We are a small machining and prototyping shop that builds research robots to order. A planetary robotics laboratory wants a small four-wheeled scout rover with legged wheels, to drive ahead of its large rover and test the ground.

1. Quantity: two a year. Parts and labour should stay under €30,000 each, and tooling for the whole product under €2,000.
2. It rides on its own wheels in a bay 1,100 mm long, 600 mm wide and 450 mm high, with the wheels in any position.
3. Mass without payload: 9.2 kg.
4. It climbs a 120 mm step, and keeps all four wheels on the ground with one of them on a 150 mm rock.
5. Each wheel gives 7.8 N m continuously and turns at 300 degrees a second. A leg may wedge between stones, so allow 28 N m for short peaks.
6. It carries a 6 kg payload module on top. The module exists, and we will send its drawing: base 152 x 136 mm, four guide holes for 4 mm pins on a 92 mm circle, a central latch for a bolt with an 11 mm head, and two fields of 18 contacts.
7. The customer's laser scanner (50 x 50 x 75 mm, 160 g) must tilt from 45 degrees forward to 75 degrees back at 60 degrees a second. A 29 x 29 mm camera looks forward beside it.
8. Supply is 44.4 V, to suit the laboratory's chargers. It runs 0.9 hours at 100 W average.
9. A stop on the rover and a stop by radio both cut power to wheels and scanner tilt. The computer stays on.
10. It works in dry sand, gravel and fine dust.
11. A damaged wheel is changed in the field with one hex key.
12. Our powder printer's chamber is 340 x 340 x 600 mm. One technician assembles the whole rover.

---

**What the ground asks of a leg**

I start with weight. My estimate for the rover is 10.6 kg, already over the target, and the payload adds 6 kg. That is 16.6 kg or 163 N, so 41 N on each wheel. When a leg lies level on a step and lifts its share, the torque is 41 N x 0.2 m = 8.2 N m. This is just above the continuous rating and far below the 28 N m peak. A wedged leg sees 28 / 0.2 = 140 N at its foot.

The wheel is 400 mm over its feet. With five legs the hub stands at 200 mm on one foot and at 170 x cos 36° + 30 = 168 mm on two, so it bobs by 32 mm. Three legs would drop it to 115 mm. Six would run smoother, but the distance between foot centres falls from 200 to 170 mm, which leaves less room to take a step's edge.

The star is milled from 14 mm acetal. Aluminium would weigh about twice as much and give less under a blow. Eight stars a year don't pay for a mould. The feet do need one: forty a year, pressed in hard natural rubber. That small mould is the one I allow against the tooling limit.

Five 4 mm dowels on a 30 mm circle drive the star. At the peak each takes 28 / (5 x 0.015) = 373 N. One shoulder screw holds the wheel, and three disc springs under its head follow the acetal's creep. The shoulder seats on the hub, so its height sets the spring load, and a 4 mm hex key is enough in the field.

**One hinge between the axles**

A rigid chassis would lift a wheel off the first rock. Rockers on both sides would cure that, but need two pivots and a link to level the body. I let the whole rear axle roll about a lengthwise shaft instead, by 30 degrees either way.

The worst case adds the bob of the feet to the rock: (150 + 32) mm over a 489 mm track is 22 degrees in front, and 4 degrees the other way behind. That makes 26.

The axle weighs on its stop when one rear wheel hangs free: half the weight, 81 N, at 0.245 m gives 20 N m. A tongue on the shaft's flange meets rubber-sleeved pins at 34 mm radius with 590 N. If both rear wheels stall, the shaft is bent by 56 N m. With 30 mm outside and 22 mm inside its section modulus is 1,880 mm³, so it sees 30 MPa. Its two bearings stand 36 mm apart and take 1.6 kN each.

The shaft is hollow because the cables to the rear drives and to the stop button must cross the hinge. With so small a roll they can twist, and no slip ring is needed.

I steer by skidding. Steering the wheels would add two to four more drives to a rover that is already too heavy.

**A drive that fits inside the width**

Wheels at 50 rpm and a motor at 5,000 rpm call for 100 to 1. A planetary gearbox needs at least two stages, and its backlash would be hammered by every foot. I choose a size 14 strain wave set, rated 7.8 N m with 28 N m repeated peaks, driven by a 50 mm frameless motor. The motor gives 0.25 N m at 3.4 A. At 5.5 A it gives 0.40 N m, which is 28 N m at the wheel with about 70% gear efficiency, so the driver limits the current there.

In a skid turn a foot is pushed sideways by about 33 N at 200 mm radius. The output bearings are 12 mm apart, so that makes 550 N, and the standing load adds 170 N. Thin 30 x 42 x 7 bearings carry this, at about 2.9 kN static rating. A rubber coupling between gear and hub softens the blows of the feet.

But for the posts of their driver boards, all four drives are alike, which gives eight a year from one set of fixtures and serves the price. They are turned from aluminium bar and closed with O-rings and a lip seal. Each driver board is 42 mm across and stands in the mouth of the tube behind its motor. That fixes the tube's 43 mm bore.

**A shell that carries nothing heavy**

The front body holds two drives, computer, batteries and sensor head. A moulded laminate tub would need a mould that the tooling limit can't bear. I print tub and cover in nylon powder. The tub is 357 x 364 x 81 mm and doesn't fit the chamber flat. On its side and turned by 45 degrees it takes about 310 x 310 x 364 mm.

Nylon creeps under screws, so it isn't the structure. Inside lies a frame of laser-cut and bent 5052 sheet: a carrier and brace hold the front drives, and two 1.5 mm side members lead back to milled trusses. Every frame screw that passes the tub does so through a metal spacer. An aluminium angle is bonded into the last bend of each side member, so that the thin tab doesn't have to carry the bracket screws' pull by bending.

The payload interface is a milled box on two cross bars between the trusses, with its pins, latch and contacts set by the module. The scanner nods between two uprights on the nose. Its centre of mass lies about 14 mm from the tilt axis, so it needs 0.16 x 9.81 x 0.014 = 0.02 N m. A standard bus servo rated 0.6 N m has ample margin and reports its angle. The camera sits on an arm outside the left upright.

Two 22.2 V, 2.1 Ah packs in series lie one in each arm of the body. The red button stands on the rear axle block. One of its contacts holds a relay and the other a transistor switch in series with it. The radio cuts both. The computer is fed ahead of them, and the tilt servo behind them.

**Building and opening it**

The technician builds each drive on the bench, then lays the frame in the tub and bolts in the front drives from inside. Side members, boards and batteries follow from above. The rear axle is closed as a unit with its roll joint, then bolted between the trusses. Wheels and cover come last. For service the cover is lifted a little and slides off aft after four latches are undone, with the antennas folded down. A drive opens once its magnet holder is off the encoder rod.

**Where it stands against the brief**

- **Bay:** met. Length is 560 + 400 = 960 mm. Width is 515 mm, or about 540 mm when the feet make the rover lean. The scanner reaches about 200 + 129 + 62 = 391 mm.
- **Mass:** missed. About 10.6 kg against 9.2, by estimate. The closed drives and the metal frame cost this. I know no cheap way to lose 1.4 kg, so before release I must ask the laboratory whether it will take the rover at 10.6 kg, plus about 0.2 kg for the larger packs and thicker side members named below. If not, drives and frame must first be drawn lighter and their strength worked out again, at a higher price. The model still has the heavy drives and frame.
- **Step:** to be tested. With the front wheels up, the lowest point of the trusses, 430 mm behind the front axle, clears the edge by 168 − 430 x 120/560 − 60 = 16 mm.
- **Rock:** met, 26 degrees of 30.
- **Wheel torque and speed:** motor and gear reach 7.8 N m, taken alone. 300 degrees a second isn't shown: at 0.25 / 3.4 N m per ampere the motor's back voltage is about 39 V, which nearly flat packs may not exceed, so its winding must be checked. Holding both together is to be tested, because the gear's 7.8 N m is rated at 2,000 rpm input, not 5,000, and the housing is closed; gear life and heat must be worked out first. At 28 N m I estimate up to 44 MPa in the star. That is below acetal's yield of about 65 but above its fatigue limit of about 30, so full stalls must stay rare. How many the star bears is to be worked out before release; if too few, its ribs must be wider.
- **Payload:** base, pin circle, bolt head and contact count are as asked; pin angle and contact places await the module's drawing. 6 kg standing puts 15 N x 24 mm / 53 mm³ = 7 MPa in the cross bars, of about 240. With the axle hard on a roll stop, I estimate that the side members just reach their yield at a spacer's edge. This is the frame's weakest place and needs thicker sheet than the model's 1.5 mm, a new sum and a load test.
- **Scanner and camera:** the range takes 120 of the servo's 180 degrees, and such servos turn 60 degrees in about 0.2 s, where 1 s is allowed; the leads are to be tested at both ends of travel.
- **Supply and running time:** 44.4 V is met; the running time is missed as drawn, and to be tested with larger packs. 44.4 V x 2.1 Ah = 93 Wh gives 0.93 hours at 100 W, but only with the packs run almost flat. At the usual 80% it is 0.75, so they must grow to about 2.6 Ah, if room and mass allow.
- **Stops:** both channels are laid out as asked, to be tested. The wheels have no brakes, so the slope on which a stopped rover stays put must be found too.
- **Dust:** to be tested. Drives and rear axle are sealed. The front body is only filtered and ventilated, and the front drives' boards stand in its air.
- **Wheel change:** met with one 4 mm key; the screw wants fresh thread lock.
- **Printer and assembly:** tub and cover fit the chamber; the cover, turned likewise, takes at most 292 x 292 x 368 mm. One technician's assembly is to be tried on the first rover.
- **Price and tooling:** not costed, which must be done before release. Four equal drives, printed shells, bent sheet and a single mould serve them.

design.py (build123d, millimetres) builds the pieces and their assembly, and ends with product, the parts list, where each made piece names the folder of its shop programs. Its other words: bodies: what moves as one, the first standing still; joins: how the copies of a body hold; joints: a tree, each at 0 in the pose drawn; holds_by: the pair that keeps a setting, or hand, or load; lifted: off the floor for this move; stops: copies that meet at the end of a range; couples: gears, screws, belts and cables; rolls: how it runs on the floor; cables: drawn only; order: each copy with the way it comes from, and how far; show: about six seconds of the product at work; along: threaded on before the wire is fixed; wobbles: wheels off centre; carries: the load of its use; yearly: how many are made in a year; spec: the ratings, loads, sizes and flows of such a product; drives: what moves each axis; tools: tool points with their payload; unit: two parts of one bought reducer or screw. Part 1 of 5:

FILE: design.py
"""Scout rover with four five-legged star wheels, a rolling rear axle and a nodding laser scanner."""
import functools
import math

from build123d import *

# Body frame: origin in the middle of the front axle, x from nose to tail, z up; the left side is -y.

# ---------------------------------------------------------------- skeleton and pose
WHEELBASE = 560
WHEEL_R = 200
DRIVE_Y = 182  # mounting face of each drive, from the middle plane
AXLE_Z = 190  # front axle above the floor
BODY_ROLL, BODY_PITCH = 2.08, 0.49
LEG_ANGLES = (8, 28.5, -12.5, 11.5)  # top leg aft of upright: front left, front right, rear left, rear right
ROLL_RANGE = 30
TILT_X, TILT_Z = -33, 129
TILT_PARKED = 71  # scanner's axis aft of upright
TILT_FORWARD, TILT_BACK = 45, 75

PITCH = {2.5: 0.45, 3: 0.5, 4: 0.7, 5: 0.8, 6: 1, 8: 1.25}
CLEAR = {2.5: 2.9, 3: 3.4, 4: 4.5, 5: 5.5, 8: 9}
EDGE = 0.3  # lead-in on turned corners
TIGHT, LIGHT = 0.02, 0.01  # interference of large outer rings and dowels, and of other bearing rings

# ---------------------------------------------------------------- star wheel (x along a leg)
LEGS = 5
STAR_T = 14
PETAL_MID, PETAL_HALF, PETAL_ARC = 94, 24.5, 165  # window of a leg: widest place, half width, radius of its sides
PETAL_NOSE_R, PETAL_TIP_R = 7, 11
SPOKE_W, RIB_W, WEB_W, WEB_R = 4, 5.2, 5.2, 43
GAP_START, SPOKE_TAPER = 37, 9  # where neighbouring spokes part; their outer sides are set back along the leg, so that they widen toward the hub
NOTCHES, NOTCH_R, NOTCH_DEPTH, NOTCH_PITCH = 8, 3.5, 1, 12.5
STAR_CORNER_R = 3.2
TIP_SEAT, TIP_FLAT = 167, 172  # flats for the foot screw's washer and for the collar of its bush
DOWEL_D, DOWEL_L, DOWEL_R = 4, 14, 15  # centre and drive the star, in reamed holes
SHOULDER_D, SHOULDER_L, SHOULDER_THREAD, SHOULDER_NECK, SHOULDER_TIP = 8, 10, 6, 2.6, 11  # wheel screw ISO 7379: its shoulder seats on the hub at 4 N m
DISC_SPRING, DISC_SPRINGS, DISC_SPRING_FITTED = (8.2, 16, 0.9), 3, 1  # DIN 2093 A 16, 1.25 high when free; stacked in turn, they press the star on the hub with 970 N
WHEEL_WASHER_T = 1.6
STAR_SINK_D, STAR_LEDGE = 16.5, SHOULDER_L - DISC_SPRINGS * DISC_SPRING_FITTED - WHEEL_WASHER_T

FOOT_W = 26
TREAD_R, TREAD_TEETH, TREAD_STEP, TREAD_DEPTH = 30, 9, 14.6, 2.6
LOBE_X, LOBE_Y, LOBE_R = 178, 12, 14.5
FOOT_WALL, FOOT_WEB, FOOT_POCKET_R = 2.2, 4.5, 1.5  # round the side pockets; between them and the window
FOOT_WINDOW_R, FOOT_WINDOW_CORNER_R, FOOT_FLOOR, FOOT_ROOF = 17, 5, 176.5, 192.5  # in rubber of 90 Shore A the arch gives about 25 N/mm along the leg and 10 across it
FOOT_PLATE, FOOT_PLATE_X = (3, 20, 22), FOOT_FLOOR - 0.5  # squeezes the rubber, and holds the roots of both webs down
FOOT_BUSH_D, FOOT_COLLAR_D, FOOT_WASHER = 5, 10, (3.2, 9, 0, 0.8)  # the foot screw, at 0.8 N m, clamps washer, bush and plate, and no acetal
FOOT_HOLE_D = FOOT_COLLAR_D - 0.3  # the rubber grips the collar
FOOT_BUSH = [(3.2, TIP_SEAT, 0), (FOOT_BUSH_D + 0.04, TIP_SEAT, 0.15), (FOOT_BUSH_D + 0.04, TIP_FLAT), (FOOT_COLLAR_D, TIP_FLAT, 0.15), (FOOT_COLLAR_D, FOOT_PLATE_X), (3.2, FOOT_PLATE_X, 0)]

# ---------------------------------------------------------------- wheel drive (z outward from its mounting face)
GEAR_RATIO = 100
FLANGE_D, FLANGE_PCD, FLANGE_START = 70, 63, 30
MOTOR_OD, MOTOR_BORE, MOTOR_SPIGOT = 54, 52, 50
MOTOR_BACK, MOTOR_WALL, STATOR_Z, STATOR_SEAT_END = -59, -52, -44.5, -30
STATOR_D, END_WINDING_R, END_WINDING_H, HALL_BOARD_H = 50, 21.1, 4, 2.5  # frameless motor 50 x 8
TUBE_PCD, BOARD_PCD, LEAD_D, LEAD_R = 37, 22, 8, 18.5
PHASE_SEAL, HALL_SEAL, LEAD_SEAL_D, LEAD_SEAL_L = 3.2, 2, LEAD_D + 1, 4  # seals round the motor's leads: bores, free diameter, length
SPLINE_D, SPLINE_Z, SPLINE_W, SPLINE_PCD = 50, -15, 6, 44  # strain wave cup set, size 14
CUP_L, CUP_PD, CUP_BOSS, CUP_BORE, CUP_PCD = 18.5, 35.56, 23, 11, 17
CUP_WALL = 0.012 * CUP_PD
CUP_BOSS_T = 7 * CUP_WALL
CUP_Z = SPLINE_Z + CUP_L
CUP_SHIM = 0.15  # friction shim: on bare faces the cup's six M3 would slip at 21 N m
WAVE_HUB_D, WAVE_HUB_L, WAVE_BORE, WAVE_ANGLE = 14.6, 10, 6, 45
PLATE_Z, PLATE_BACK, ROTOR_BEARING_Z = SPLINE_Z - SPLINE_W, -28, -32
SKIRT_BORE, SKIRT_END = SPLINE_D + 0.01, -25  # H6: the gear sleeve centres the circular spline and the bearing plate
SMALL_BEARING, BIG_BEARING = (8, 16, 5), (30, 42, 7)  # 688 and 6806
OUTPUT_BEARING_Z, SEAL_Z, SEAL = (9, 21), 28.5, (35, 42, 4)
SLEEVE_Z, HOUSING_Z, NOSE_Z = 4, 7, 32.5
HOUSING_SINK = (5, 1.6)  # the heads of a drive's own screws lie under its mounting face
DRUM_D, DRUM_FLOOR, DRUM_FACE, DRUM_PCD = 74, 36, 44, 69
DRUM_POCKET_D, DRUM_POCKET_PCD = 11, 52  # lightening
LOBE_PCD, COUPLING_LOBE_D, COUPLING_CORE_D, COUPLING_PIN_D, COUPLING_PIN_L = 46, 16, 34, 8, 10
HUB_D, HUB_LIP_D, HUB_FACE, HUB_SCREW_Z, RING_H = 60, 64, 55.5, 50, 4.5
SPIGOT_D, SPIGOT_BORE, HUB_POCKET_D, HUB_POCKET_PCD, HUB_POCKET_H = 22, 19, 8.5, 46, 6  # the hub's journal; lightening
HUB_BUSH_D, HUB_BUSH_L, THRUST_T, HUB_LIP_T, HUB_PLAY = 24, 20, 0.5, 1.5, 0.1  # the hub twists on its coupling in a plastic bush, between two thrust washers
HUB_BUSH_Z, HUB_BACK = DRUM_FLOOR - HUB_BUSH_L, DRUM_FACE + THRUST_T
HUB_LIP_Z = HUB_BACK + HUB_LIP_T
HUB_GROOVE = (58.7, HUB_LIP_Z + 0.9, HUB_LIP_Z + 2.2)  # for the O-ring that keeps the sand out: root, from, to
PIN_Z, WASHER_Z = DRUM_FLOOR + 0.5, HUB_FACE + STAR_LEDGE
ROD_D, ROD_BACK, ROD_END = 2, -64.5, 10.5  # brings the wheel's angle to the encoder board
ROD_BUSH, ROTOR_BORE, ROTOR_BACK = (2.04, 3.5, 3), 3.55, -58  # steadies the rod in the rotor shaft's tail
SMALL_SEAT, SMALL_JOURNAL, BIG_JOURNAL = SMALL_BEARING[1] + 0.03, SMALL_BEARING[0] + 0.006, BIG_BEARING[0] + LIGHT  # a bonded or sliding seat; journals to k5
MAGNET_D, MAGNET_Z, HOLDER_D, HOLDER_SCREW_Z = 4, -66.5, 10, -61.8
POST_L, BOARD_T, ENCODER_BOARD_D, DRIVER_BOARD_D, DRIVER_FLAT = 10, 1.6, 28, 42, 17.5  # the leads pass the driver board at its flat
ENCODER_BOARD_Z = MOTOR_BACK - POST_L - BOARD_T
DRIVER_POST_L = (25, 70)  # front, rear: each driver board stands in the mouth of its tube, with all its sockets facing out
DRIVER_BOARD_Z = [ENCODER_BOARD_Z - DRIVER_POST_L[k // 2] - BOARD_T for k in range(4)]
ENCODER_PLUGS = {"hall": (-7.5, 3), "driver": (2.5, 2)}
DRIVER_PLUGS, PHASE_PITCH = {"supply": (0, 2.7), "encoder": (7.5, 14.8), "phases": (0, -13.2)}, 3  # seen from the mouth
HOUSING_POCKET_D, ROTOR_POCKET_D, SLEEVE_POCKET_D = 5.5, 6.5, 4  # lightening holes
SEAL_RINGS = ((49.5, 1.5, -1.5), (44.5, 1, 4.7), (58.5, 1, sum(HUB_GROOVE[1:]) / 2))  # O-rings: bore, cord, z

# Half sections of turned pieces: (diameter, z), (diameter, z, chamfer) or (diameter, z, 0, radius), from the bore at the low end, out and round.
groove = lambda d, root, low, high: [(d, low, 0), (root, low), (root, high), (d, high, 0)]
MOTOR_HOUSING = [(12, MOTOR_BACK, 0), (MOTOR_SPIGOT - 0.03, MOTOR_BACK), (MOTOR_SPIGOT - 0.03, MOTOR_BACK + 2), (MOTOR_OD, MOTOR_BACK + 2), (MOTOR_OD, 0), (FLANGE_D, 0), (FLANGE_D, SLEEVE_Z),
                 (MOTOR_BORE, SLEEVE_Z, 0.8), (MOTOR_BORE, STATOR_SEAT_END), (STATOR_D + 0.05, STATOR_SEAT_END, 0.5), (STATOR_D + 0.05, STATOR_Z), (48.4, STATOR_Z, 0), (48.4, MOTOR_WALL),
                 (SMALL_SEAT, MOTOR_WALL), (SMALL_SEAT, MOTOR_WALL - 5.9), (12, MOTOR_WALL - 5.9, 0)]
BEARING_PLATE = [(SMALL_SEAT, ROTOR_BEARING_Z), (22, ROTOR_BEARING_Z), (22, PLATE_BACK), (SPLINE_D - 0.01, PLATE_BACK), (SPLINE_D - 0.01, PLATE_Z), (37, PLATE_Z), (37, -25.6),
                 (13.6, -25.6, 0), (13.6, ROTOR_BEARING_Z + 5), (SMALL_SEAT, ROTOR_BEARING_Z + 5)]
SLEEVE_GROOVE = (MOTOR_BORE - 2.4, -2.5, -0.5)  # root, from, to
GEAR_SLEEVE = [(38, SPLINE_Z), (SKIRT_BORE, SPLINE_Z), (SKIRT_BORE, SKIRT_END), (MOTOR_BORE - 0.03, SKIRT_END), *groove(MOTOR_BORE - 0.03, *SLEEVE_GROOVE), (MOTOR_BORE - 0.03, SLEEVE_Z),
               (FLANGE_D, SLEEVE_Z), (FLANGE_D, HOUSING_Z), (46, HOUSING_Z, 0.6), (46, 2), (38, 2)]
BEARING_HOUSING = [(42 - TIGHT, 2.5), (45.97, 2.5), (45.97, 4, 0), (44.4, 4), (44.4, 5.4), (45.97, 5.4, 0), (45.97, HOUSING_Z), (FLANGE_D, HOUSING_Z), (FLANGE_D, 13), (60, 13), (60, NOSE_Z, 1),
                   (42 - TIGHT, NOSE_Z, 0.5), (42 - TIGHT, OUTPUT_BEARING_Z[1]), (39, OUTPUT_BEARING_Z[1]), (39, OUTPUT_BEARING_Z[0] + 7), (42 - TIGHT, OUTPUT_BEARING_Z[0] + 7)]
OUTPUT_SHAFT = [(0, 1), (10.98, 1), (10.98, CUP_Z + CUP_SHIM), (CUP_BOSS, CUP_Z + CUP_SHIM), (CUP_BOSS, 4.7), (BIG_JOURNAL, 4.7, 0.5), (BIG_JOURNAL, 6.9, 0), (28.6, 6.9), (28.6, 8.5), (BIG_JOURNAL, 8.5, 0),
                (BIG_JOURNAL, 28), (SEAL[0], 28, 0.8), (SEAL[0], 33.5), (66, 33.5), (66, 39), (DRUM_D, 39), (DRUM_D, DRUM_FACE), (HUB_BUSH_D, DRUM_FACE), (HUB_BUSH_D, HUB_BUSH_Z), (0, HUB_BUSH_Z)]
ROTOR_SHAFT = [(ROTOR_BORE, ROTOR_BACK, 0), (SMALL_JOURNAL, ROTOR_BACK), (SMALL_JOURNAL, MOTOR_WALL), (10.4, MOTOR_WALL), (10.4, STATOR_Z - 2), (25.97, STATOR_Z - 2), (25.97, STATOR_Z + 10), (28, STATOR_Z + 10), (28, STATOR_Z + 11),
               (10.4, STATOR_Z + 11), (10.4, ROTOR_BEARING_Z), (SMALL_JOURNAL, ROTOR_BEARING_Z), (SMALL_JOURNAL, SPLINE_Z - WAVE_HUB_L), (5.99, SPLINE_Z - WAVE_HUB_L), (5.99, SPLINE_Z, 0), (5.7, SPLINE_Z), (5.7, SPLINE_Z + 0.8),
               (5.99, SPLINE_Z + 0.8, 0), (5.99, -13), (ROTOR_BORE, -13, 0)]
MAGNET_HOLDER = [(MAGNET_D + 0.05, MAGNET_Z, 0), (HOLDER_D, MAGNET_Z), (HOLDER_D, MOTOR_BACK), (ROD_D + 0.05, MOTOR_BACK, 0), (ROD_D + 0.05, ROD_BACK, 0), (MAGNET_D + 0.05, ROD_BACK)]
HUB = [(0, HUB_BACK), (SPIGOT_BORE, HUB_BACK), (SPIGOT_BORE, HUB_BUSH_Z + 1, 0), (SPIGOT_D - 0.05, HUB_BUSH_Z + 1, 0.5), (SPIGOT_D - 0.05, HUB_BACK), (HUB_LIP_D, HUB_BACK, 0.1), (HUB_LIP_D, HUB_LIP_Z, 0.1),
       (HUB_D, HUB_LIP_Z), *groove(HUB_D, *HUB_GROOVE), (HUB_D, 51, 0, 4), (40, HUB_FACE, 0, 5), (0, HUB_FACE)]
HUB_RING = [(HUB_LIP_D + 0.2, DRUM_FACE), (DRUM_D, DRUM_FACE), (DRUM_D, DRUM_FACE + RING_H), (HUB_D + 0.4, DRUM_FACE + RING_H), (HUB_D + 0.4, HUB_LIP_Z + THRUST_T + HUB_PLAY),
            (HUB_LIP_D + 0.2, HUB_LIP_Z + THRUST_T + HUB_PLAY)]

# ---------------------------------------------------------------- rear axle (origin in its middle)
BLOCK_HALF_X, BLOCK_HALF_Y, BLOCK_LOW, BLOCK_TOP = 30, 38, -29, 33
BLOCK_FRONT_T, BLOCK_SIDE_T, BLOCK_ROOF_T, BLOCK_CORNER_R, BLOCK_COVER_T = 5, 7, 2.5, 6.5, 1.5
BLOCK_EDGE_R = 5
BLOCK_COVER_HOLES = [(y, z) for y in (-35.5, 35.5) for z in (-10, 14)]
BLOCK_GASKET_T, BLOCK_REBATE = 1.5, (66, 1)  # the cover seats on metal beside the gasket's rebate: width, depth
FLANGE_RING, FLANGE_GROOVE = (46, 1.5), (45.8, 50.2, 1.15)  # O-rings under the block's three flanges: bore, cord; groove inside, outside, depth
SEAT_RING, SEAT_GROOVE = (46, 1), (45.8, 48.8, 0.75)  # the same between tube and motor housing
TUBE_OD, TUBE_ID, TUBE_FLANGE, TUBE_FLANGE_T, TUBE_BOLTS = 46, 43, 56, 4, 44
TUBE_END = DRIVE_Y + MOTOR_BACK
VENT_Y, VENT_SEAT = 51, 25
TUBE_HOLE, TUBE_NOTCH_D = 29, 9  # let the encoder board and the motor's leads through
MOTOR_SEAT = [(MOTOR_OD, 118), (MOTOR_OD, TUBE_END + 1.8), (MOTOR_SPIGOT, TUBE_END + 1.8), (MOTOR_SPIGOT, TUBE_END), (TUBE_HOLE, TUBE_END), (TUBE_HOLE, TUBE_END - 4, 0), (TUBE_ID, TUBE_END - 4)]
AXLE_TUBE = [(TUBE_ID, BLOCK_HALF_Y - 4), (45.97, BLOCK_HALF_Y - 4), (45.97, BLOCK_HALF_Y), (76, BLOCK_HALF_Y, 0), (76, BLOCK_HALF_Y + TUBE_FLANGE_T, 0), (52, BLOCK_HALF_Y + TUBE_FLANGE_T, 0, 1),
             (52, 58, 0, 12), (TUBE_OD, 66, 0, 25), (TUBE_OD, 102, 0, 60), (*MOTOR_SEAT[0], 0, 30), *MOTOR_SEAT[1:]]
STOP_BUTTON_AT = (-12, 16)

# ---------------------------------------------------------------- roll joint (x in the body frame)
ROLL_FRONT, ROLL_WING, ROLL_BACK = 478, 503, 521
ROLL_BOSS_D, ROLL_WING_T, ROLL_WING_LOW, ROLL_CORNER_R = 52, 18, -22, 4.2
ROLL_WINDOW = (35, 68, -18, 20)
WING_FACE = ROLL_WING - ROLL_WING_T
BLOCK_FACE = WHEELBASE - BLOCK_HALF_X
ROLL_NOSE, ROLL_THREAD, ROLL_PCD, ROLL_FLANGE_D, ROLL_FLANGE_T = 460.5, (464, 474.5), 39, 53, 7
ROLL_SEAL, ROLL_SEAL_WALL = (26, 34, 4), 2  # lip seal in the elbow's socket, on the shaft's nose
TONGUE_W, TONGUE_R, BUFFER_D, BUFFER_H, BUFFER_R = 10, 38, 12, 8, 34
STOP_PIN_D, STOP_PIN_L = 6, 20
BUFFER_ANGLE = ROLL_RANGE + math.degrees(math.asin((TONGUE_W + BUFFER_D) / 2 / BUFFER_R))
BUFFERS = [(s * BUFFER_R * math.sin(math.radians(BUFFER_ANGLE)), -BUFFER_R * math.cos(math.radians(BUFFER_ANGLE))) for s in (-1, 1)]
ROLL_SHAFT = [(22, ROLL_NOSE, 0.8), (ROLL_SEAL[0], ROLL_NOSE, 0.6), (ROLL_SEAL[0], ROLL_THREAD[0]), (30, ROLL_THREAD[0], 1), (30, ROLL_BACK), (34, ROLL_BACK), (34, BLOCK_FACE - ROLL_FLANGE_T),
              (2 * TONGUE_R + 1, BLOCK_FACE - ROLL_FLANGE_T, 0), (2 * TONGUE_R + 1, BLOCK_FACE, 0), (25.97, BLOCK_FACE), (25.97, BLOCK_FACE + 4), (22, BLOCK_FACE + 4, 0.8)]
ROLL_SHOULDERS = (ROLL_FRONT + BIG_BEARING[2], ROLL_BACK - BIG_BEARING[2])
# The roll nut, at 20 N m, clamps encoder ring, inner rings and this spacer, which is faced to the housing's shoulders, +0.02 / 0
ROLL_SPACER = [(30.1, ROLL_SHOULDERS[0], 0.15), (33, ROLL_SHOULDERS[0], 0.15), (33, ROLL_SHOULDERS[1], 0.15), (30.1, ROLL_SHOULDERS[1], 0.15)]
ROLL_RING_T, ROLL_NUT_T, READER_T = 5, 9, 4
BRAID_D, CABLE_LANE, ELBOW_MOUTH = 6.5, 3.8, 6  # the two cables to the rear drives lie side by side; the elbow ends straight
STOP_BRAID_D, STOP_LANE = 4, 5.3  # the red button's cable lies beside them, on the elbow's outer side
BRAID_WAYS = ([(378, -92, -14), (410, -92, -28), (459, -94, -27)], [(390, -93, -35), (425, -93, -40), (457, -98, -33)], [(378, -95, -22), (420, -88, -37), (450, -85, -31)])  # along the left truss
BRAID_START, STOP_BRAID_START, WRAP_AT, WRAP_L = 17, 12, 26, 16  # straight out of the plug; a black sleeve after the first bend
ELBOW_X, ELBOW_R, ELBOW_OD, ELBOW_ID, ELBOW_TURN, ELBOW_DIP, ELBOW_LEG_Y, ELBOW_PLATE_T = 458, 21, 21, 18, 120, 35, 30.5, 1.5

# ---------------------------------------------------------------- front body
TUB_LOW, TUB_RIM, TUB_WALL, TUB_EDGE_R = -42, 39, 2, 6
TUB_NOSE, TUB_FRONT, TUB_BACK, ARM_IN, ARM_OUT, SLOT_X = -42, -60, 297, 75, 153, 121
STEP_FACE, PLUG_FACE = ((129, DRIVE_Y), (159, ARM_OUT)), ((257, ARM_OUT), (TUB_BACK, 116))
HALF_PLAN = [(TUB_NOSE, 53, 8), (TUB_FRONT, 53, 5), (TUB_FRONT, 163, 14), (-42, DRIVE_Y, 14), (*STEP_FACE[0], 10), (*STEP_FACE[1], 10),
             (*PLUG_FACE[0], 10), (*PLUG_FACE[1], 8), (TUB_BACK, ARM_IN, 5), (SLOT_X, ARM_IN, 8)]  # x, y, corner radius
TUB_FLOOR = TUB_LOW + TUB_WALL
TAIL_X, TAIL_WALL, RIM_W, RIM_T = 255, 3, 8, 2.5  # the walls are thicker at the sockets, and a flange keeps their upper edge straight
LIMITER_D = {3: 6, 4: 8, 5: 8}  # by thread: metal spacers in the tub's walls, so that no screw of the frame clamps nylon
# The frame touches the tub only at floor and nose. The spacers are bedded in an elastic adhesive, which sets after the frame is bolted.
BOND_LINE, ROD_SLOT = 0.2, (11, LIMITER_D[5] + 0.1)  # round the spacers; the cross rod's, far from the nose, lie in slots
TAIL_FLOAT, SIDE_FLOAT = 1.5, 0.5  # the spacers of brackets and cross rod stand proud of both sides of their walls
DRAINS, DRAIN_D = [(-50, 120), (122, 110), (270, 100)], 3  # on each side
COVER_TOP, COVER_SKIRT, COVER_WALL, COVER_GAP, COVER_EDGE_R = 47, 33, 1.6, 0.5, 6
APRON_LOW, APRON_END = 13, 275
SKIRT_NOTCH_D = 32
GASKET_T, GASKET_W, GASKET_SEAT = 3, 5, 41
HUMP_BASE, HUMP_TOP, HUMP_X, HUMP_Z = (124, 156, 20), (98, 116, 13), 29, 58  # length, width, corner radius
GRILLE, GRILLE_X, GRILLE_T, GRILLE_SLOTS, GRILLE_PITCH, GRILLE_SLOT = 80, 26, 2, 14, 5.3, (3.2, 70)
GRILLE_END_SLOT, GRILLE_BRIDGE, GRILLE_HOLES = 58, 6, [(x, y) for x in (-35, 35) for y in (-35, 35)]
GRILLE_BOSS, GRILLE_INSERT = (8, 7), (3.5, 4)  # diameter and length
DUCT_LOW, DUCT_WALL = 14, 1.2  # from the grille down to the fan
FILTER, FILTER_T, FILTER_LIP, FILTER_Z = 63, 8, 1.5, DUCT_LOW + DUCT_WALL  # washable mat of open-cell foam, pushed into the duct's foot over a lip
OUTLET_Y, OUTLET = range(-48, 49, 12), (5, 30, -15)  # air leaves into the slot: width, height, z
LATCH_Y, LATCH_X, TAB_W, TAB_T, TAB_LOW = 137, 196, 22, 3, 9
ANCHOR_HOLES, KEEPER_HOLES, LATCH_PIN = (13.5, 27.5), (1, -29), (11.5, 20.5)
PLUG_Z, BLANK_D, PLUG_HOLE, PLUG_REACH, PLUG_LEG = (21, -21), 19, 18, 37, 46
SWITCH_Z, CHARGE_Z, PANEL_HOLE = 22, 0, 12
ANTENNA_X, ANTENNA_Z, ANTENNA_OUT, ANTENNA_HOLE = 231, 15, 33, 10
WHIPS = ((100, 24.5), (158, 15))  # length and lean aft: left, right
GROMMETS, GROMMET_HOLE = ((-18, 24), (18, 24)), 12
ROD_X, ROD_Z, CROSS_ROD_D, CROSS_ROD_END = 284, 26, 12, ARM_IN - SIDE_FLOAT
CROSS_ROD = [(0, -CROSS_ROD_END), (CROSS_ROD_D, -CROSS_ROD_END), (CROSS_ROD_D, CROSS_ROD_END), (0, CROSS_ROD_END)]

SHEET, BEND_R, CARRIER_HALF, CARRIER_BACK, CARRIER_EDGE, CARRIER_TAB, CARRIER_TAB_TOP = 2, 2, 36, 114, 171, 38, 14
CARRIER_TOP = TUB_FLOOR + SHEET
SHIM_T, CARRIER_SHIMS = 0.5, 2  # carrier and brace go in with clearance; each side takes as many shims as its gaps measure
CHEEK_Z = -TUB_WALL - CARRIER_SHIMS * SHIM_T - SHEET  # inside of the carrier's cheek, from a drive's mounting face
EYE_Z = CHEEK_Z - SHIM_T - SHEET  # and of the brace's eye
SHIM_Z = [-TUB_WALL - (k + 1) * SHIM_T for k in range(CARRIER_SHIMS)] + [CHEEK_Z - SHIM_T]
CARRIER_WINDOWS = [(25, 0, 82, 128), (0, -120, 52, 84), (0, 120, 52, 84), (77, -126, 56, 68), (76, 128, 60, 40), (92, -39, 32, 54), (92, 36, 32, 54)]
BRACE_HALF, BRACE_NOTCH, BRACE_WINDOWS = 26, 31, [(0, -7, 30, 26), (-137, 0, 54, 40), (137, 0, 54, 40), (-77, 0, 54, 20), (77, 0, 54, 20)]  # half height, half width of the cables' notch; y, z, width, height
MEMBER_T, MEMBER_Y, MEMBER_TOP, MEMBER_LIP, MEMBER_LIP_X = 1.5, ARM_IN + TAIL_WALL + SIDE_FLOAT, 34, 8, (-26, 266)  # side members, in line with the trusses; bent to a radius of their thickness
MEMBER_WINDOWS = [(80, -1, 88, 42), (155, -2, 42, 42), (207, -2, 42, 42), (256, -2, 36, 42)]  # x, z, length, height
MEMBER_TAB, MEMBER_BOLTS, CLINCH_D = (62, 24), [(68.5, -17), (68.5, 17)], 5.4  # the tab on the brace: its edge and half height
MEMBER_SLOT = 6  # a member's holes are slotted lengthwise at the front tube and crosswise at the brace, so that it seats on both
FRONT_FLANGE, FRONT_FLANGE_T, FRONT_BOLTS, FRONT_MOUTH = 50, 5, 40, MEMBER_Y + MEMBER_T
FRONT_TUBE = [(TUBE_ID, FRONT_MOUTH), (67, FRONT_MOUTH, 0), (67, FRONT_MOUTH + FRONT_FLANGE_T, 0), (TUBE_OD + 3, FRONT_MOUTH + FRONT_FLANGE_T), (TUBE_OD, FRONT_MOUTH + FRONT_FLANGE_T + 1.5),
              (TUBE_OD, 110), *MOTOR_SEAT]
STANDOFF_D, STANDOFF_L, SHORT_STANDOFF_L = 4.2, 10, 6
DECK, UNIT_DECK = TUB_FLOOR + STANDOFF_L, TUB_FLOOR + SHORT_STANDOFF_L
COMPUTER, COMPUTER_X = (102, 146), 25  # 3.5 inch board
COMPUTER_HOLES = [(COMPUTER_X + x, y) for x in (-47, 47) for y in (-69, 69)]
COMPUTER_PLUGS = {"camera": (43, -48, 14), "manager": (43, -28, 14), "imu": (43, -8, 14), "wlan": (43, 12, 14), "supply": (-45, -44, 8), "fan": (-45, -4, 8), "scanner": (-45, 42, 8)}  # x, y, height
SINK, SINK_Z, SINK_H, FAN_T, FAN_PITCH = 60, DECK + 5, 20, 15, 50
POWER_BOARD, POWER_AT = (96, 88), (80, -126)
POWER_HOLES = [(x, y) for x in (-43.5, 29.5) for y in (-39.5, 35)]
POWER_PLUGS = {"battery": (39, 35), "charger": (19, 38), "payload": (3, 39), "roll encoder": (-14, 39), "receiver": (-27, 39), "computer": (-42.5, 17), "servo": (-42.5, -4), "main switch": (40, -39.5),
               "front left": (-31, -37.5), "front right": (-15, -37.5), "rear left": (1, -37.5), "rear right": (17, -37.5), "red button": (-14, -14.5)}
UNITS = {"imu": (96, 36, 34, 57, 23), "manager": (96, -39, 34, 58, 20), "wlan": (64, 128, 40, 66, 15), "receiver": (100, 128, 24, 40, 11)}  # x, y, length, width, height
UNIT_EAR, UNIT_EAR_T = 4, 3
BATTERY, BATTERY_AT, PAD_T, PAD_FITTED = (106, 35, 38), (193, 115), 3, 2
STRAP, STRAP_X, STRAP_SPAN = (20, 57, 2), 180, 49
TRAY_TOP, TUB_POST_D = TUB_FLOOR + MEMBER_T, 8
BATTERY_PEG = (BATTERY_AT[0] + 30, BATTERY_AT[1] - (BATTERY[1] + TUB_POST_D + 1) / 2)
STRAP_Z = TRAY_TOP + PAD_FITTED + BATTERY[2]

# ---------------------------------------------------------------- trusses and payload interface
TRUSS_IN, TRUSS_T, TRUSS_TOP = 76, 6, 25
TRUSS = [(305, TRUSS_TOP, 2), (305, TUB_LOW, 2), (342, TUB_LOW, 10), (430, -60, 10), (ROLL_WING, ROLL_WING_LOW, 4), (ROLL_WING, TRUSS_TOP, 2)]
ROLL_WING_HALF = [(30, -28.5, 8), (38, ROLL_WING_LOW, 8), (TRUSS_IN, ROLL_WING_LOW, 0), (TRUSS_IN, TRUSS_TOP, 0), (16, TRUSS_TOP, 12), (8, 27, 12)]
TRUSS_WINDOWS = [[(339, 14, 3.5), (339, -27, 3.5), (361, -30, 3.5), (364, -40, 3.5), (409, -49, 3.5)], [(360, 19.5, 3.5), (360, 6, 3.5), (425, -45, 3.5), (467, 19.5, 3.5)],
                 [(475, 19.5, 3.5), (434, -44, 3.2), (441, -48, 3.2), (484, -25, 3.5), (484, 19.5, 3.5)], [(312, 5, 3.5), (312, -24, 3.5), (333, -24, 3.5), (333, 5, 3.5)]]
BRACKET_X, BRACKET_FOOT_T, BRACKET_T, BRACKET_END, BRACKET_OUT = TUB_BACK + TAIL_FLOAT, 6, 6, 339, 108
BRACKET_BOLTS = [(y, z) for y in (89, 102) for z in (-29, 12)]
BACKING_LEG, BACKING_R, BACKING_BOND = 17, 2, 0.1  # the leg on the side member's web, the radius of its heel and root, and its bond line
BACKING, BACKING_T = (MEMBER_Y + MEMBER_T + BACKING_BOND, 108, -35, 18), 3
BRACKET_WINDOW_D, BACKING_WINDOW = 24, (28, 16)  # lightening, between the rows of bolts
TRUSS_FRONT_BOLTS, TRUSS_BACK_BOLTS = [(329, 15), (329, -32)], [(494, 14), (494, -12)]
BEARER, BEARER_HOLE_Y = 8, 52
DECK_AT, DECK_SLOPE = (384, 52), 4.6  # middle of the interface's top face
BOX, BOX_H, BOX_WALL, BOX_FLOOR, LID_T = (152, 136), 30, 2, 1.2, 2
BOX_BEARERS, BOX_CABLE_HOLE = (-31, 35), (20, 30, 12)
LID_HOLE_X = (-60, 0, 60)
LID_HOLES = [(x, s * (BOX[1] / 2 - 4.5)) for x in LID_HOLE_X for s in (-1, 1)] + [(s * (BOX[0] / 2 - 4.5), 0) for s in (-1, 1)]
GUIDE_R, GUIDE_ANGLE, LATCH_PLATE_R, LATCH_PLATE_D, LATCH_PLATE_T = 46, 80, 22, 52, 5
LATCH_WINDOW_D, LATCH_WINDOW_PCD = 16, 29  # lightening
CONTACTS_AT, CONTACT_GRID, EYE_AT = [(36, -30, 45), (36, 30, -45)], (4.5, 4.5, 6, 3), (-30, -26)
CONTACT_HOLE, EYE_SENSOR = 2.5, (14, 12, 6)
GUIDE_PIN = [(0, -LID_T - 4.5), (4, -LID_T - 4.5, 0.5), (4, 0), (10, 0, 0), (10, 0.8), (4, 5), (4, 18), (1.5, 20), (0, 20)]
LATCH_BOLT = [(0, -LID_T - LATCH_PLATE_T - 0.5), (5, -LID_T - LATCH_PLATE_T - 0.5, 0.5), (5, 0), (7, 0), (7, 13), (11, 13), (11, 15), (0, 15)]
BELLY_AT, BELLY_SLOPE, BELLY_SPAN, BELLY = (351, -36), 11.5, 78, (92, 146, 1)
STAY_Y, STAY_T, STAY_SCREW_X, STAY_SCREW_Z = 56, 8, 495, -11

# ---------------------------------------------------------------- sensor head
NOSE_HALF, NOSE_LOW, NOSE_TOP, UPRIGHT_T = 40, -14, 15, 6
NOSE_BOLTS, UPRIGHT_BOLTS = [(y, z) for y in (-23, 23) for z in (-7, 7)], [(-53, -6), (-53, 8)]
UPRIGHT_DOWELS, UPRIGHT_DOWEL_D, UPRIGHT_DOWEL_L = [(-48.5, -10.5), (-48.5, 11.5)], 3, 10  # bring both ends of the tilt axis in line
UPRIGHT_DOWEL_HOLE = UPRIGHT_DOWEL_D + 0.02
UPRIGHT = [(TUB_FRONT, NOSE_LOW, 2), (-45, NOSE_LOW, 2), (-45, 78, 15), (-27, 93, 12), (-18.5, TILT_Z, 0), (-45.5, TILT_Z + 7, 0), (-57, 112, 40), (TUB_FRONT, 80, 60)]
PIVOT_EYE_D, SERVO_EYE_D, SERVO_LEAN = 29, 40, 15
TIES, TIE_W, TIE_T, SERVO_LEAD_D = ((21, 15), (86, 26.5)), 2.5, 0.8, 1.3  # height and length of the ties round the right upright; the upper one lies under the servo
SERVO, SERVO_AX, SERVO_HOLES, SERVO_EAR_T = (40.4, 20), 10.1, (49.5, 10), 2.5  # standard servo case
SERVO_UP, SERVO_DOWN, SERVO_COLLAR, SERVO_SPLINE_D, SERVO_SPLINE_TOP = 10, 26.7, 11.6, 5.9, 15.4
CRADLE_LOW, CRADLE_T, CHEEK_IN, CHEEK_T, CHEEK_R, HORN_PCD = -21, 4, 26, 6, 11, 14
SCANNER, SCANNER_BASE_H, SCANNER_HEAD, SCANNER_HOLES = 50, 43, (45, 42, 32), ((-20, -20), (20, 20))
SCANNER_CABLE_Y = 10
PIVOT_PIN = [(3, CHEEK_IN, 0), (6.03, CHEEK_IN, 0.5), (6.03, CHEEK_IN + CHEEK_T), (10.4, CHEEK_IN + CHEEK_T), (10.4, 41), (8, 41), (8, 46, 0), (7.6, 46), (7.6, 46.9), (8, 46.9, 0), (8, 48), (3, 48, 0)]
CAMERA_Y, CAMERA_Z, CAMERA_X, CAMERA, CAMERA_BEVEL = -82, 112, 7, (42, 29), 1.2
ARM_BOLTS, CAMERA_BOLTS = [(-45, 104), (-35, 104)], [(20, CAMERA_Z), (38, CAMERA_Z)]
ARM_T, ARM_Z, ARM_PAD = 6, (98, 110), (14, 44, 120)


# ================================================================ helpers
UP, DOWN = (Align.CENTER, Align.CENTER, Align.MIN), (Align.CENTER, Align.CENTER, Align.MAX)
X, Y, Z = Vector(1, 0, 0), Vector(0, 1, 0), Vector(0, 0, 1)
SIDES = (-1, 1)


def at(point, out, across=None):
    """A place whose z points out of the face that a hole or screw enters."""
    return Plane(point, x_dir=across, z_dir=out).location


def ring_of(pcd, count, z, start=0, out=1):
    return [Rot(0, 0, start + k * 360 / count) * Pos(pcd / 2, 0, z) * Rot(0 if out > 0 else 180, 0, 0) for k in range(count)]


def bore(places, d, depth):
    with Locations(*places):
        Cylinder(d / 2, depth, align=DOWN, mode=Mode.SUBTRACT)


def tapped(places, d, depth, blind=True):
    bore(places, d, depth)
    if blind:
        bore(places, round(d - PITCH[d], 2), depth + 3 * PITCH[d])


def countersunk(places, d, depth):
    bore(places, CLEAR[d], depth)
    with Locations(*places):
        Cone(0.5 * d, 1.12 * d, 0.62 * d, align=DOWN, mode=Mode.SUBTRACT)


def face_groove(places, inside, outside, depth):
    with BuildPart(mode=Mode.PRIVATE) as ring:
        Cylinder(outside / 2, depth, align=DOWN)
        Hole(inside / 2)
    with Locations(*places):
        add(ring.part, mode=Mode.SUBTRACT)


def broken(profile):
    """The half section as (radius, z), its square outside corners chamfered."""
    points, out = [Vector(p[0] / 2, p[1]) for p in profile], []
    for k, p in enumerate(points):
        back, on = (points[k - 1] - p).normalized(), (points[(k + 1) % len(points)] - p).normalized()
        size = profile[k][2] if len(profile[k]) > 2 else EDGE
        square = p.X > 0 and abs(back.dot(on)) < 1e-6 and on.cross(back).Z > 0
        out += [p + back * size, p + on * size] if square and size else [p]
    return [(p.X, p.Y) for p in out]


def half_section(profile):
    with BuildSketch(Plane.XZ) as section:
        Polygon(*broken(profile), align=None)
        for d, z, _, radius in (corner for corner in profile if len(corner) == 4):
            fillet(section.vertices().sort_by_distance((d / 2, z, 0))[0], radius)
    return section.sketch


def turned(profile):
    with BuildPart() as piece:
        revolve(half_section(profile), Axis.Z)
    return piece.part


def rounded(corners):
    """An outline through (x, y, corner radius)."""
    area = sum(a[0] * b[1] - a[1] * b[0] for a, b in zip(corners, corners[1:] + corners[:1]))
    with BuildSketch() as outline:
        Polygon(*[c[:2] for c in (corners if area > 0 else corners[::-1])], align=None)
        for x, y, r in corners:
            if r:
                fillet(outline.vertices().sort_by_distance((x, y, 0))[0], r)
    return outline.sketch


def side_plane(y):
    """Sketch x and y are the body's x and z; it faces -y."""
    return Plane((0, y, 0), x_dir=X, z_dir=-Y)


def cross_plane(x):
    """Sketch x and y are the body's y and z; it faces the tail."""
    return Plane((x, 0, 0), x_dir=Y, z_dir=X)


def on_wall(face, side, z):
    """Middle of a slanted wall of the tub: z points out, y up."""
    a, b = (Vector(x, side * y, z) for x, y in face)
    out = (b - a).normalized().cross(Z) * -side
    return at((a + b) / 2, out, Z.cross(out))


def upright_on(point, out):
    return at(point, out, Z.cross(out))


LATCHES = [upright_on((TUB_FRONT, s * LATCH_Y, 0), -X) for s in SIDES] + [upright_on((LATCH_X, s * ARM_OUT, 0), Y * s) for s in SIDES]
SOCKETS = [on_wall(PLUG_FACE, s, z) for s in SIDES for z in PLUG_Z]
PANEL = [on_wall(STEP_FACE, -1, z) for z in (SWITCH_Z, CHARGE_Z)]
ANTENNAS = [upright_on((ANTENNA_X, s * ARM_OUT, ANTENNA_Z), Y * s) for s in SIDES]
DRIVE_FACES = [upright_on((0, s * DRIVE_Y, 0), Y * s) for s in SIDES]
NOSE_HOLES = [at((TUB_NOSE, y, z), -X) for y, z in NOSE_BOLTS]
TAIL_HOLES = [upright_on((TUB_BACK, s * y, z), X) for s in SIDES for y, z in BRACKET_BOLTS]
ROD_HOLES = [upright_on((ROD_X, s * ARM_IN, ROD_Z), Y * -s) for s in SIDES]
ANCHOR_SEATS = [latch * Pos(0, z, COVER_GAP + TAB_T) for latch in LATCHES for z in ANCHOR_HOLES]
DOWEL_SEATS = [at((x, s * NOSE_HALF, z), Y * s) for s in SIDES for x, z in UPRIGHT_DOWELS]
INTERFACE = Pos(DECK_AT[0], 0, DECK_AT[1]) * Rot(0, DECK_SLOPE, 0)
BELLY_PLACE = Pos(BELLY_AT[0], 0, BELLY_AT[1]) * Rot(0, BELLY_SLOPE, 0)
BEARERS = [INTERFACE * Pos(u, 0, -LID_T - BOX_H - BEARER / 2) for u in BOX_BEARERS] + [BELLY_PLACE * Pos(u, 0, 0) for u in (0, BELLY_SPAN)]
BEARER_ENDS = [(b.position.X, b.position.Z) for b in BEARERS]
UNIT_HOLES = [(x, y + s * (w / 2 + UNIT_EAR)) for x, y, _, w, _ in UNITS.values() for s in SIDES]
STANDOFFS = COMPUTER_HOLES + [(POWER_AT[0] + x, POWER_AT[1] + y) for x, y in POWER_HOLES]
STRAP_POSTS = [(STRAP_X, s * BATTERY_AT[1] + t * STRAP_SPAN / 2) for s in SIDES for t in SIDES]
SERVO_SEAT = Pos(TILT_X, NOSE_HALF + UPRIGHT_T + SERVO_EAR_T, TILT_Z) * Rot(0, SERVO_LEAN, 0) * at((0, 0, 0), -Y, Z)
SERVO_EARS = [SERVO_SEAT * at((SERVO_AX - SERVO[0] / 2 + s * SERVO_HOLES[0] / 2, t * SERVO_HOLES[1] / 2, 0), -Z) for s in SIDES for t in SIDES]
STAY_NOSE = INTERFACE * Pos(BOX[0] / 2, 0, STAY_SCREW_Z)


# ================================================================ wheels
@functools.cache
def petal(grow):
    """The window of one leg, grown all round."""
    with BuildSketch() as leaf:
        with Locations((PETAL_MID, PETAL_HALF - PETAL_ARC)):
            Circle(PETAL_ARC + grow)
        with Locations(Location((PETAL_MID, PETAL_ARC - PETAL_HALF), 90)):
            Circle(PETAL_ARC + grow, mode=Mode.INTERSECT)
        fillet(leaf.vertices().sort_by(Axis.X)[0], PETAL_NOSE_R + grow)
        fillet(leaf.vertices().sort_by(Axis.X)[-1], PETAL_TIP_R + grow)
    return leaf.sketch


RIB_CENTRE = Vector(PETAL_MID, PETAL_HALF - PETAL_ARC)
WEB_WAY = X.rotate(Axis.Z, 180 / LEGS)
WEB_CENTRE = WEB_WAY * (RIB_CENTRE.dot(WEB_WAY) + math.sqrt((PETAL_ARC + RIB_W + WEB_R) ** 2 - RIB_CENTRE.cross(WEB_WAY).length ** 2))
TIP_CENTRE = Vector(PETAL_MID + math.sqrt((PETAL_ARC - PETAL_TIP_R) ** 2 - RIB_CENTRE.Y ** 2), 0)
flipped = lambda p: Vector(p.X, -p.Y)


def star_rim(grow):
    """Round the tip of each leg, down its rib and through the web to the next."""
    rib = lambda toward: RIB_CENTRE + (toward - RIB_CENTRE).normalized() * (PETAL_ARC + grow)
    with BuildSketch() as rim:
        with BuildLine():
            for k in range(LEGS):
                turn = lambda p, more=0: p.rotate(Axis.Z, (k + more) * 360 / LEGS)
                tip, web = rib(TIP_CENTRE), rib(WEB_CENTRE)
                RadiusArc(turn(flipped(web)), turn(flipped(tip)), -PETAL_ARC - grow)
                ThreePointArc(turn(flipped(tip)), turn(TIP_CENTRE + X * (PETAL_TIP_R + grow)), turn(tip))
                RadiusArc(turn(tip), turn(web), -PETAL_ARC - grow)
                RadiusArc(turn(web), turn(flipped(web), 1), WEB_R + RIB_W - grow)
        make_face()
    return rim.sketch


def notch_places():
    """Tread notches, evenly along the rim from the middle of a web to the feet on either side."""
    places, proud, joint = [], NOTCH_R - NOTCH_DEPTH, (RIB_CENTRE - WEB_CENTRE).normalized()
    web_length = WEB_R * math.acos(-joint.dot(WEB_WAY))
    for k in range(NOTCHES):
        run = (k + 0.5) * NOTCH_PITCH
        if run < web_length:
            place = WEB_CENTRE - WEB_WAY.rotate(Axis.Z, math.degrees(run / WEB_R)) * (WEB_R - proud)
        else:
            place = RIB_CENTRE - joint.rotate(Axis.Z, -math.degrees((run - web_length) / (PETAL_ARC + RIB_W))) * (PETAL_ARC + RIB_W + proud)
        places += [place, flipped(place)]
    return places

def make_star():
    outline, notches = star_rim(RIB_W), notch_places()
    with BuildSketch() as gaps:
        add(star_rim(RIB_W - WEB_W))
        Circle(PETAL_MID + PETAL_HALF, mode=Mode.INTERSECT)
        with PolarLocations(0, LEGS):
            add(Pos(-SPOKE_TAPER, 0) * petal(SPOKE_W), mode=Mode.SUBTRACT)
        Circle(GAP_START, mode=Mode.SUBTRACT)
        fillet(gaps.vertices(), STAR_CORNER_R)
    with BuildSketch() as window:
        add(petal(0))
        Rectangle(2 * TIP_SEAT, 4 * PETAL_HALF, mode=Mode.INTERSECT)
    with BuildPart() as star:
        with BuildSketch():
            add(outline)
            add(gaps.sketch, mode=Mode.SUBTRACT)
            with PolarLocations(0, LEGS):
                add(window.sketch, mode=Mode.SUBTRACT)
                with Locations(*notches):
                    Circle(NOTCH_R, mode=Mode.SUBTRACT)
                with Locations((TIP_FLAT, 0)):
                    Rectangle(2, PETAL_HALF, align=(Align.MIN, Align.CENTER), mode=Mode.SUBTRACT)
        extrude(amount=STAR_T)
        bore([Pos(0, 0, STAR_T)], CLEAR[SHOULDER_D], STAR_T)
        bore([Pos(0, 0, STAR_T)], STAR_SINK_D, STAR_T - STAR_LEDGE)
        bore(ring_of(2 * DOWEL_R, LEGS, 0, 180 / LEGS, -1), DOWEL_D, DOWEL_L / 2 + 1)
        bore([p * at((0, 0, 0), X) for p in ring_of(2 * TIP_FLAT, LEGS, STAR_T / 2)], FOOT_BUSH_D, TIP_FLAT - TIP_SEAT)
    return star.part


def make_foot():
    """Drawn in its place on the leg; z = 0 is its middle."""
    centre = (WHEEL_R - TREAD_R, 0)
    tread = [Vector(centre) + Vector(TREAD_R - TREAD_DEPTH * (k % 2), 0).rotate(Axis.Z, k * TREAD_STEP / 2) for k in range(-TREAD_TEETH, TREAD_TEETH + 1)]
    with BuildSketch() as window:
        with Locations((FOOT_ROOF - FOOT_WINDOW_R, 0)):
            Circle(FOOT_WINDOW_R)
        Rectangle(2 * FOOT_FLOOR, 4 * TREAD_R, mode=Mode.SUBTRACT)
        fillet([v for v in window.vertices() if abs(v.X - FOOT_FLOOR) < 0.01], FOOT_WINDOW_CORNER_R)
    with BuildSketch() as seat:
        add(petal(RIB_W))
        Rectangle(2 * TIP_FLAT, 4 * TREAD_R, mode=Mode.INTERSECT)
    with BuildSketch() as pockets:
        with Locations((LOBE_X, LOBE_Y), (LOBE_X, -LOBE_Y)):
            Circle(LOBE_R - FOOT_WALL)
        with Locations(centre):
            Circle(TREAD_R - TREAD_DEPTH - FOOT_WALL, mode=Mode.INTERSECT)
        add(offset(window.sketch, FOOT_WEB, mode=Mode.PRIVATE), mode=Mode.SUBTRACT)
        add(petal(RIB_W + FOOT_WALL), mode=Mode.SUBTRACT)
        offset(amount=-FOOT_POCKET_R)
        offset(amount=FOOT_POCKET_R)
    with BuildPart() as foot:
        with BuildSketch():
            Polygon(centre, *[(p.X, p.Y) for p in tread], align=None)
            with Locations((LOBE_X, LOBE_Y), (LOBE_X, -LOBE_Y)):
                Circle(LOBE_R)
            add(seat.sketch, mode=Mode.SUBTRACT)
            add(window.sketch, mode=Mode.SUBTRACT)
            add(pockets.sketch, mode=Mode.SUBTRACT)
        extrude(amount=FOOT_W / 2, both=True)
        bore([at((FOOT_FLOOR, 0, 0), X)], FOOT_HOLE_D, FOOT_FLOOR - TIP_FLAT)
    return foot.part


def make_foot_bush():
    return turned(FOOT_BUSH)


def make_foot_plate():
    with BuildPart() as plate:
        with BuildSketch():
            RectangleRounded(*FOOT_PLATE[1:], 2)
        extrude(amount=FOOT_PLATE[0])
        tapped([Pos(0, 0, FOOT_PLATE[0])], 3, FOOT_PLATE[0], blind=False)
    return plate.part


def make_hub():
    with BuildPart() as hub:
        revolve(half_section(HUB), Axis.Z)
        tapped([Pos(0, 0, HUB_FACE)], SHOULDER_THREAD, HUB_FACE - HUB_BACK, blind=False)
        bore(ring_of(LOBE_PCD, LEGS, HUB_FACE), CLEAR[4], HUB_FACE - HUB_BACK)
        bore(ring_of(LOBE_PCD, LEGS, HUB_FACE), 7.5, HUB_FACE - HUB_SCREW_Z)
        bore(ring_of(LOBE_PCD, LEGS, HUB_BACK, out=-1), COUPLING_PIN_D + 0.1, PIN_Z + COUPLING_PIN_L - HUB_BACK)
        bore(ring_of(2 * DOWEL_R, LEGS, HUB_FACE, 180 / LEGS), DOWEL_D - TIGHT, HUB_FACE - HUB_BACK)
        bore([p for s in SIDES for p in ring_of(HUB_POCKET_PCD, LEGS, HUB_BACK, s * 120 / LEGS, -1)], HUB_POCKET_D, HUB_POCKET_H)
    return hub.part


def make_hub_ring():
    with BuildPart() as ring:
        revolve(half_section(HUB_RING), Axis.Z)
        bore(ring_of(DRUM_PCD, LEGS, DRUM_FACE + RING_H, 180 / LEGS), 2.7, RING_H)
    return ring.part


def make_thrust_washer():
    with BuildPart() as washer:
        Cylinder(HUB_LIP_D / 2, THRUST_T, align=UP)
        Hole(HUB_D / 2 + 0.1)
    return washer.part


def coupling_outline():
    with BuildSketch() as lobes:
        Circle(COUPLING_CORE_D / 2)
        with PolarLocations(LOBE_PCD / 2, LEGS):
            Circle(COUPLING_LOBE_D / 2)
        fillet([v for v in lobes.vertices() if abs(math.hypot(v.X, v.Y) - COUPLING_CORE_D / 2) < 0.01], 2)
    return lobes.sketch


def make_coupling_disc():
    with BuildPart() as disc:
        extrude(coupling_outline(), DRUM_FACE - DRUM_FLOOR)
        Hole(SPIGOT_D / 2 + 0.5)
        with PolarLocations(LOBE_PCD / 2, LEGS):
            Hole(COUPLING_PIN_D / 2)
    return disc.part


# ================================================================ wheel drive
def flange_holes(z, out=1):
    return ring_of(FLANGE_PCD, 6, z, FLANGE_START, out)


def housing_holes(z):
    """For the three screws that hold a drive together before it is mounted."""
    return ring_of(FLANGE_PCD, 3, z, out=-1)


def make_output_shaft():
    with BuildPart() as shaft:
        revolve(half_section(OUTPUT_SHAFT), Axis.Z)
        extrude(Plane.XY.offset(DRUM_FLOOR) * coupling_outline(), DRUM_FACE - DRUM_FLOOR, mode=Mode.SUBTRACT)
        tapped(ring_of(DRUM_PCD, LEGS, DRUM_FACE, 180 / LEGS), 2.5, 5, blind=False)
        bore(ring_of(DRUM_POCKET_PCD, LEGS, DRUM_FACE, 180 / LEGS), DRUM_POCKET_D, DRUM_FACE - DRUM_FLOOR)
        tapped(ring_of(CUP_PCD, 6, CUP_Z + CUP_SHIM, out=-1), 3, 8.5)
        bore([at((0, 0, OUTPUT_SHAFT[0][1]), -Z)], ROD_D + 0.05, ROD_END - OUTPUT_SHAFT[0][1] + 0.5)
    return shaft.part


def make_bearing_housing():
    with BuildPart() as housing:
        revolve(half_section(BEARING_HOUSING), Axis.Z)
        tapped(flange_holes(HOUSING_Z, -1), 3, 6, blind=False)
        tapped(housing_holes(HOUSING_Z), 2.5, 6, blind=False)
        bore(ring_of(52, 24, HOUSING_Z, 7.5, -1), HOUSING_POCKET_D, 24)  # lightening
    return housing.part


def make_gear_sleeve():
    with BuildPart() as sleeve:
        revolve(half_section(GEAR_SLEEVE), Axis.Z)
        bore(flange_holes(HOUSING_Z), CLEAR[3], HOUSING_Z - SLEEVE_Z)
        bore(housing_holes(SLEEVE_Z), CLEAR[2.5], HOUSING_Z - SLEEVE_Z)
        tapped(ring_of(SPLINE_PCD, 6, SPLINE_Z, out=-1), 3, 8.5)
        bore([p for start in (16, 30, 44) for p in ring_of(SPLINE_PCD, 6, SPLINE_Z, start, -1)], SLEEVE_POCKET_D, 15.5)  # lightening
    return sleeve.part


def make_motor_housing():
    wall = MOTOR_WALL - MOTOR_BACK
    with BuildPart() as housing:
        revolve(half_section(MOTOR_HOUSING), Axis.Z)
        bore(flange_holes(SLEEVE_Z), CLEAR[3], SLEEVE_Z)
        bore(housing_holes(0), CLEAR[2.5], SLEEVE_Z)
        bore(housing_holes(0), *HOUSING_SINK)
        tapped(ring_of(TUBE_PCD, 6, MOTOR_BACK, out=-1), 3, wall, blind=False)
        tapped(ring_of(BOARD_PCD, 3, MOTOR_BACK, 90, -1), 2.5, wall, blind=False)
        bore(ring_of(2 * LEAD_R, 6, MOTOR_BACK, 30, -1), LEAD_D, wall - 1)  # lightening
        bore(ring_of(2 * LEAD_R, 2, MOTOR_BACK, 90, -1), LEAD_D, wall)
    return housing.part


def make_bearing_plate():
    with BuildPart() as plate:
        revolve(half_section(BEARING_PLATE), Axis.Z)
        bore(ring_of(SPLINE_PCD, 6, PLATE_Z), CLEAR[3], PLATE_Z - PLATE_BACK)
        with Locations(*[Rot(0, 0, s * WAVE_ANGLE) * Pos(21, 0, PLATE_Z) for s in SIDES]):
            Box(10, 4, 4, align=DOWN, mode=Mode.SUBTRACT)  # ways for the key to the set screws
    return plate.part


def make_rotor_shaft():
    with BuildPart() as shaft:
        revolve(half_section(ROTOR_SHAFT), Axis.Z)
        bore(ring_of(18, 7, STATOR_Z + 11), ROTOR_POCKET_D, 13)
    return shaft.part


def make_cup_washer():
    with BuildPart() as washer:
        Cylinder(CUP_BOSS / 2, 2, align=UP)
        Hole(3)
        with PolarLocations(CUP_PCD / 2, 6):
            Hole(CLEAR[3] / 2)
    return washer.part


def make_encoder_rod():
    with BuildPart() as rod:
        Cylinder(ROD_D / 2, ROD_END - ROD_BACK, align=UP)
    return rod.part


HOLDER_SCREW = at((HOLDER_D / 2, 0, HOLDER_SCREW_Z), X)


def make_magnet_holder():  # comes off the encoder rod when a drive is opened
    with BuildPart() as holder:
        revolve(half_section(MAGNET_HOLDER), Axis.Z)
        tapped([HOLDER_SCREW], 3, HOLDER_D, blind=False)
    return holder.part


def round_board(d):
    with BuildPart() as board:
        Cylinder(d / 2, BOARD_T, align=UP)
        with PolarLocations(BOARD_PCD / 2, 3, 90):
            Hole(1.35)
    return board.part


def make_encoder_board():
    return round_board(ENCODER_BOARD_D)


def make_driver_board():
    with BuildPart() as board:
        add(round_board(DRIVER_BOARD_D))
        split(bisect_by=side_plane(-DRIVER_FLAT), keep=Keep.BOTTOM)
    return board.part


# ================================================================ rear axle and roll joint
def motor_seat_holes():
    bore(ring_of(TUBE_PCD, 6, TUBE_END), CLEAR[3], 4)
    bore(ring_of(TUBE_ID - TUBE_NOTCH_D - 0.5, 2, TUBE_END, 90), TUBE_NOTCH_D, 4)


def make_axle_tube():
    with BuildPart() as tube:
        revolve(half_section(AXLE_TUBE), Axis.Z)
        with BuildSketch():
            RectangleRounded(TUBE_FLANGE, TUBE_FLANGE, 6)
        extrude(amount=DRIVE_Y, mode=Mode.INTERSECT)
        bore(ring_of(TUBE_BOLTS * math.sqrt(2), 4, BLOCK_HALF_Y + TUBE_FLANGE_T, 45), CLEAR[4], TUBE_FLANGE_T)
        motor_seat_holes()
        face_groove([Pos(0, 0, TUBE_END)], *SEAT_GROOVE)
        bore([at((0, VENT_SEAT + 2, VENT_Y), Y)], 9, 2)
        tapped([at((0, VENT_SEAT, VENT_Y), Y)], 5, 5, blind=False)
    return tube.part


TUBE_FACES = [upright_on((0, s * BLOCK_HALF_Y, 0), Y * s) for s in SIDES]
FLANGE_FACES = [*TUBE_FACES, upright_on((-BLOCK_HALF_X, 0, 0), -X)]


def block_outline(inset_y, inset_z, r):
    with BuildSketch() as outline:
        with Locations((0, (BLOCK_TOP + BLOCK_LOW) / 2)):
            RectangleRounded(2 * (BLOCK_HALF_Y - inset_y), BLOCK_TOP - BLOCK_LOW - 2 * inset_z, r)
    return outline.sketch
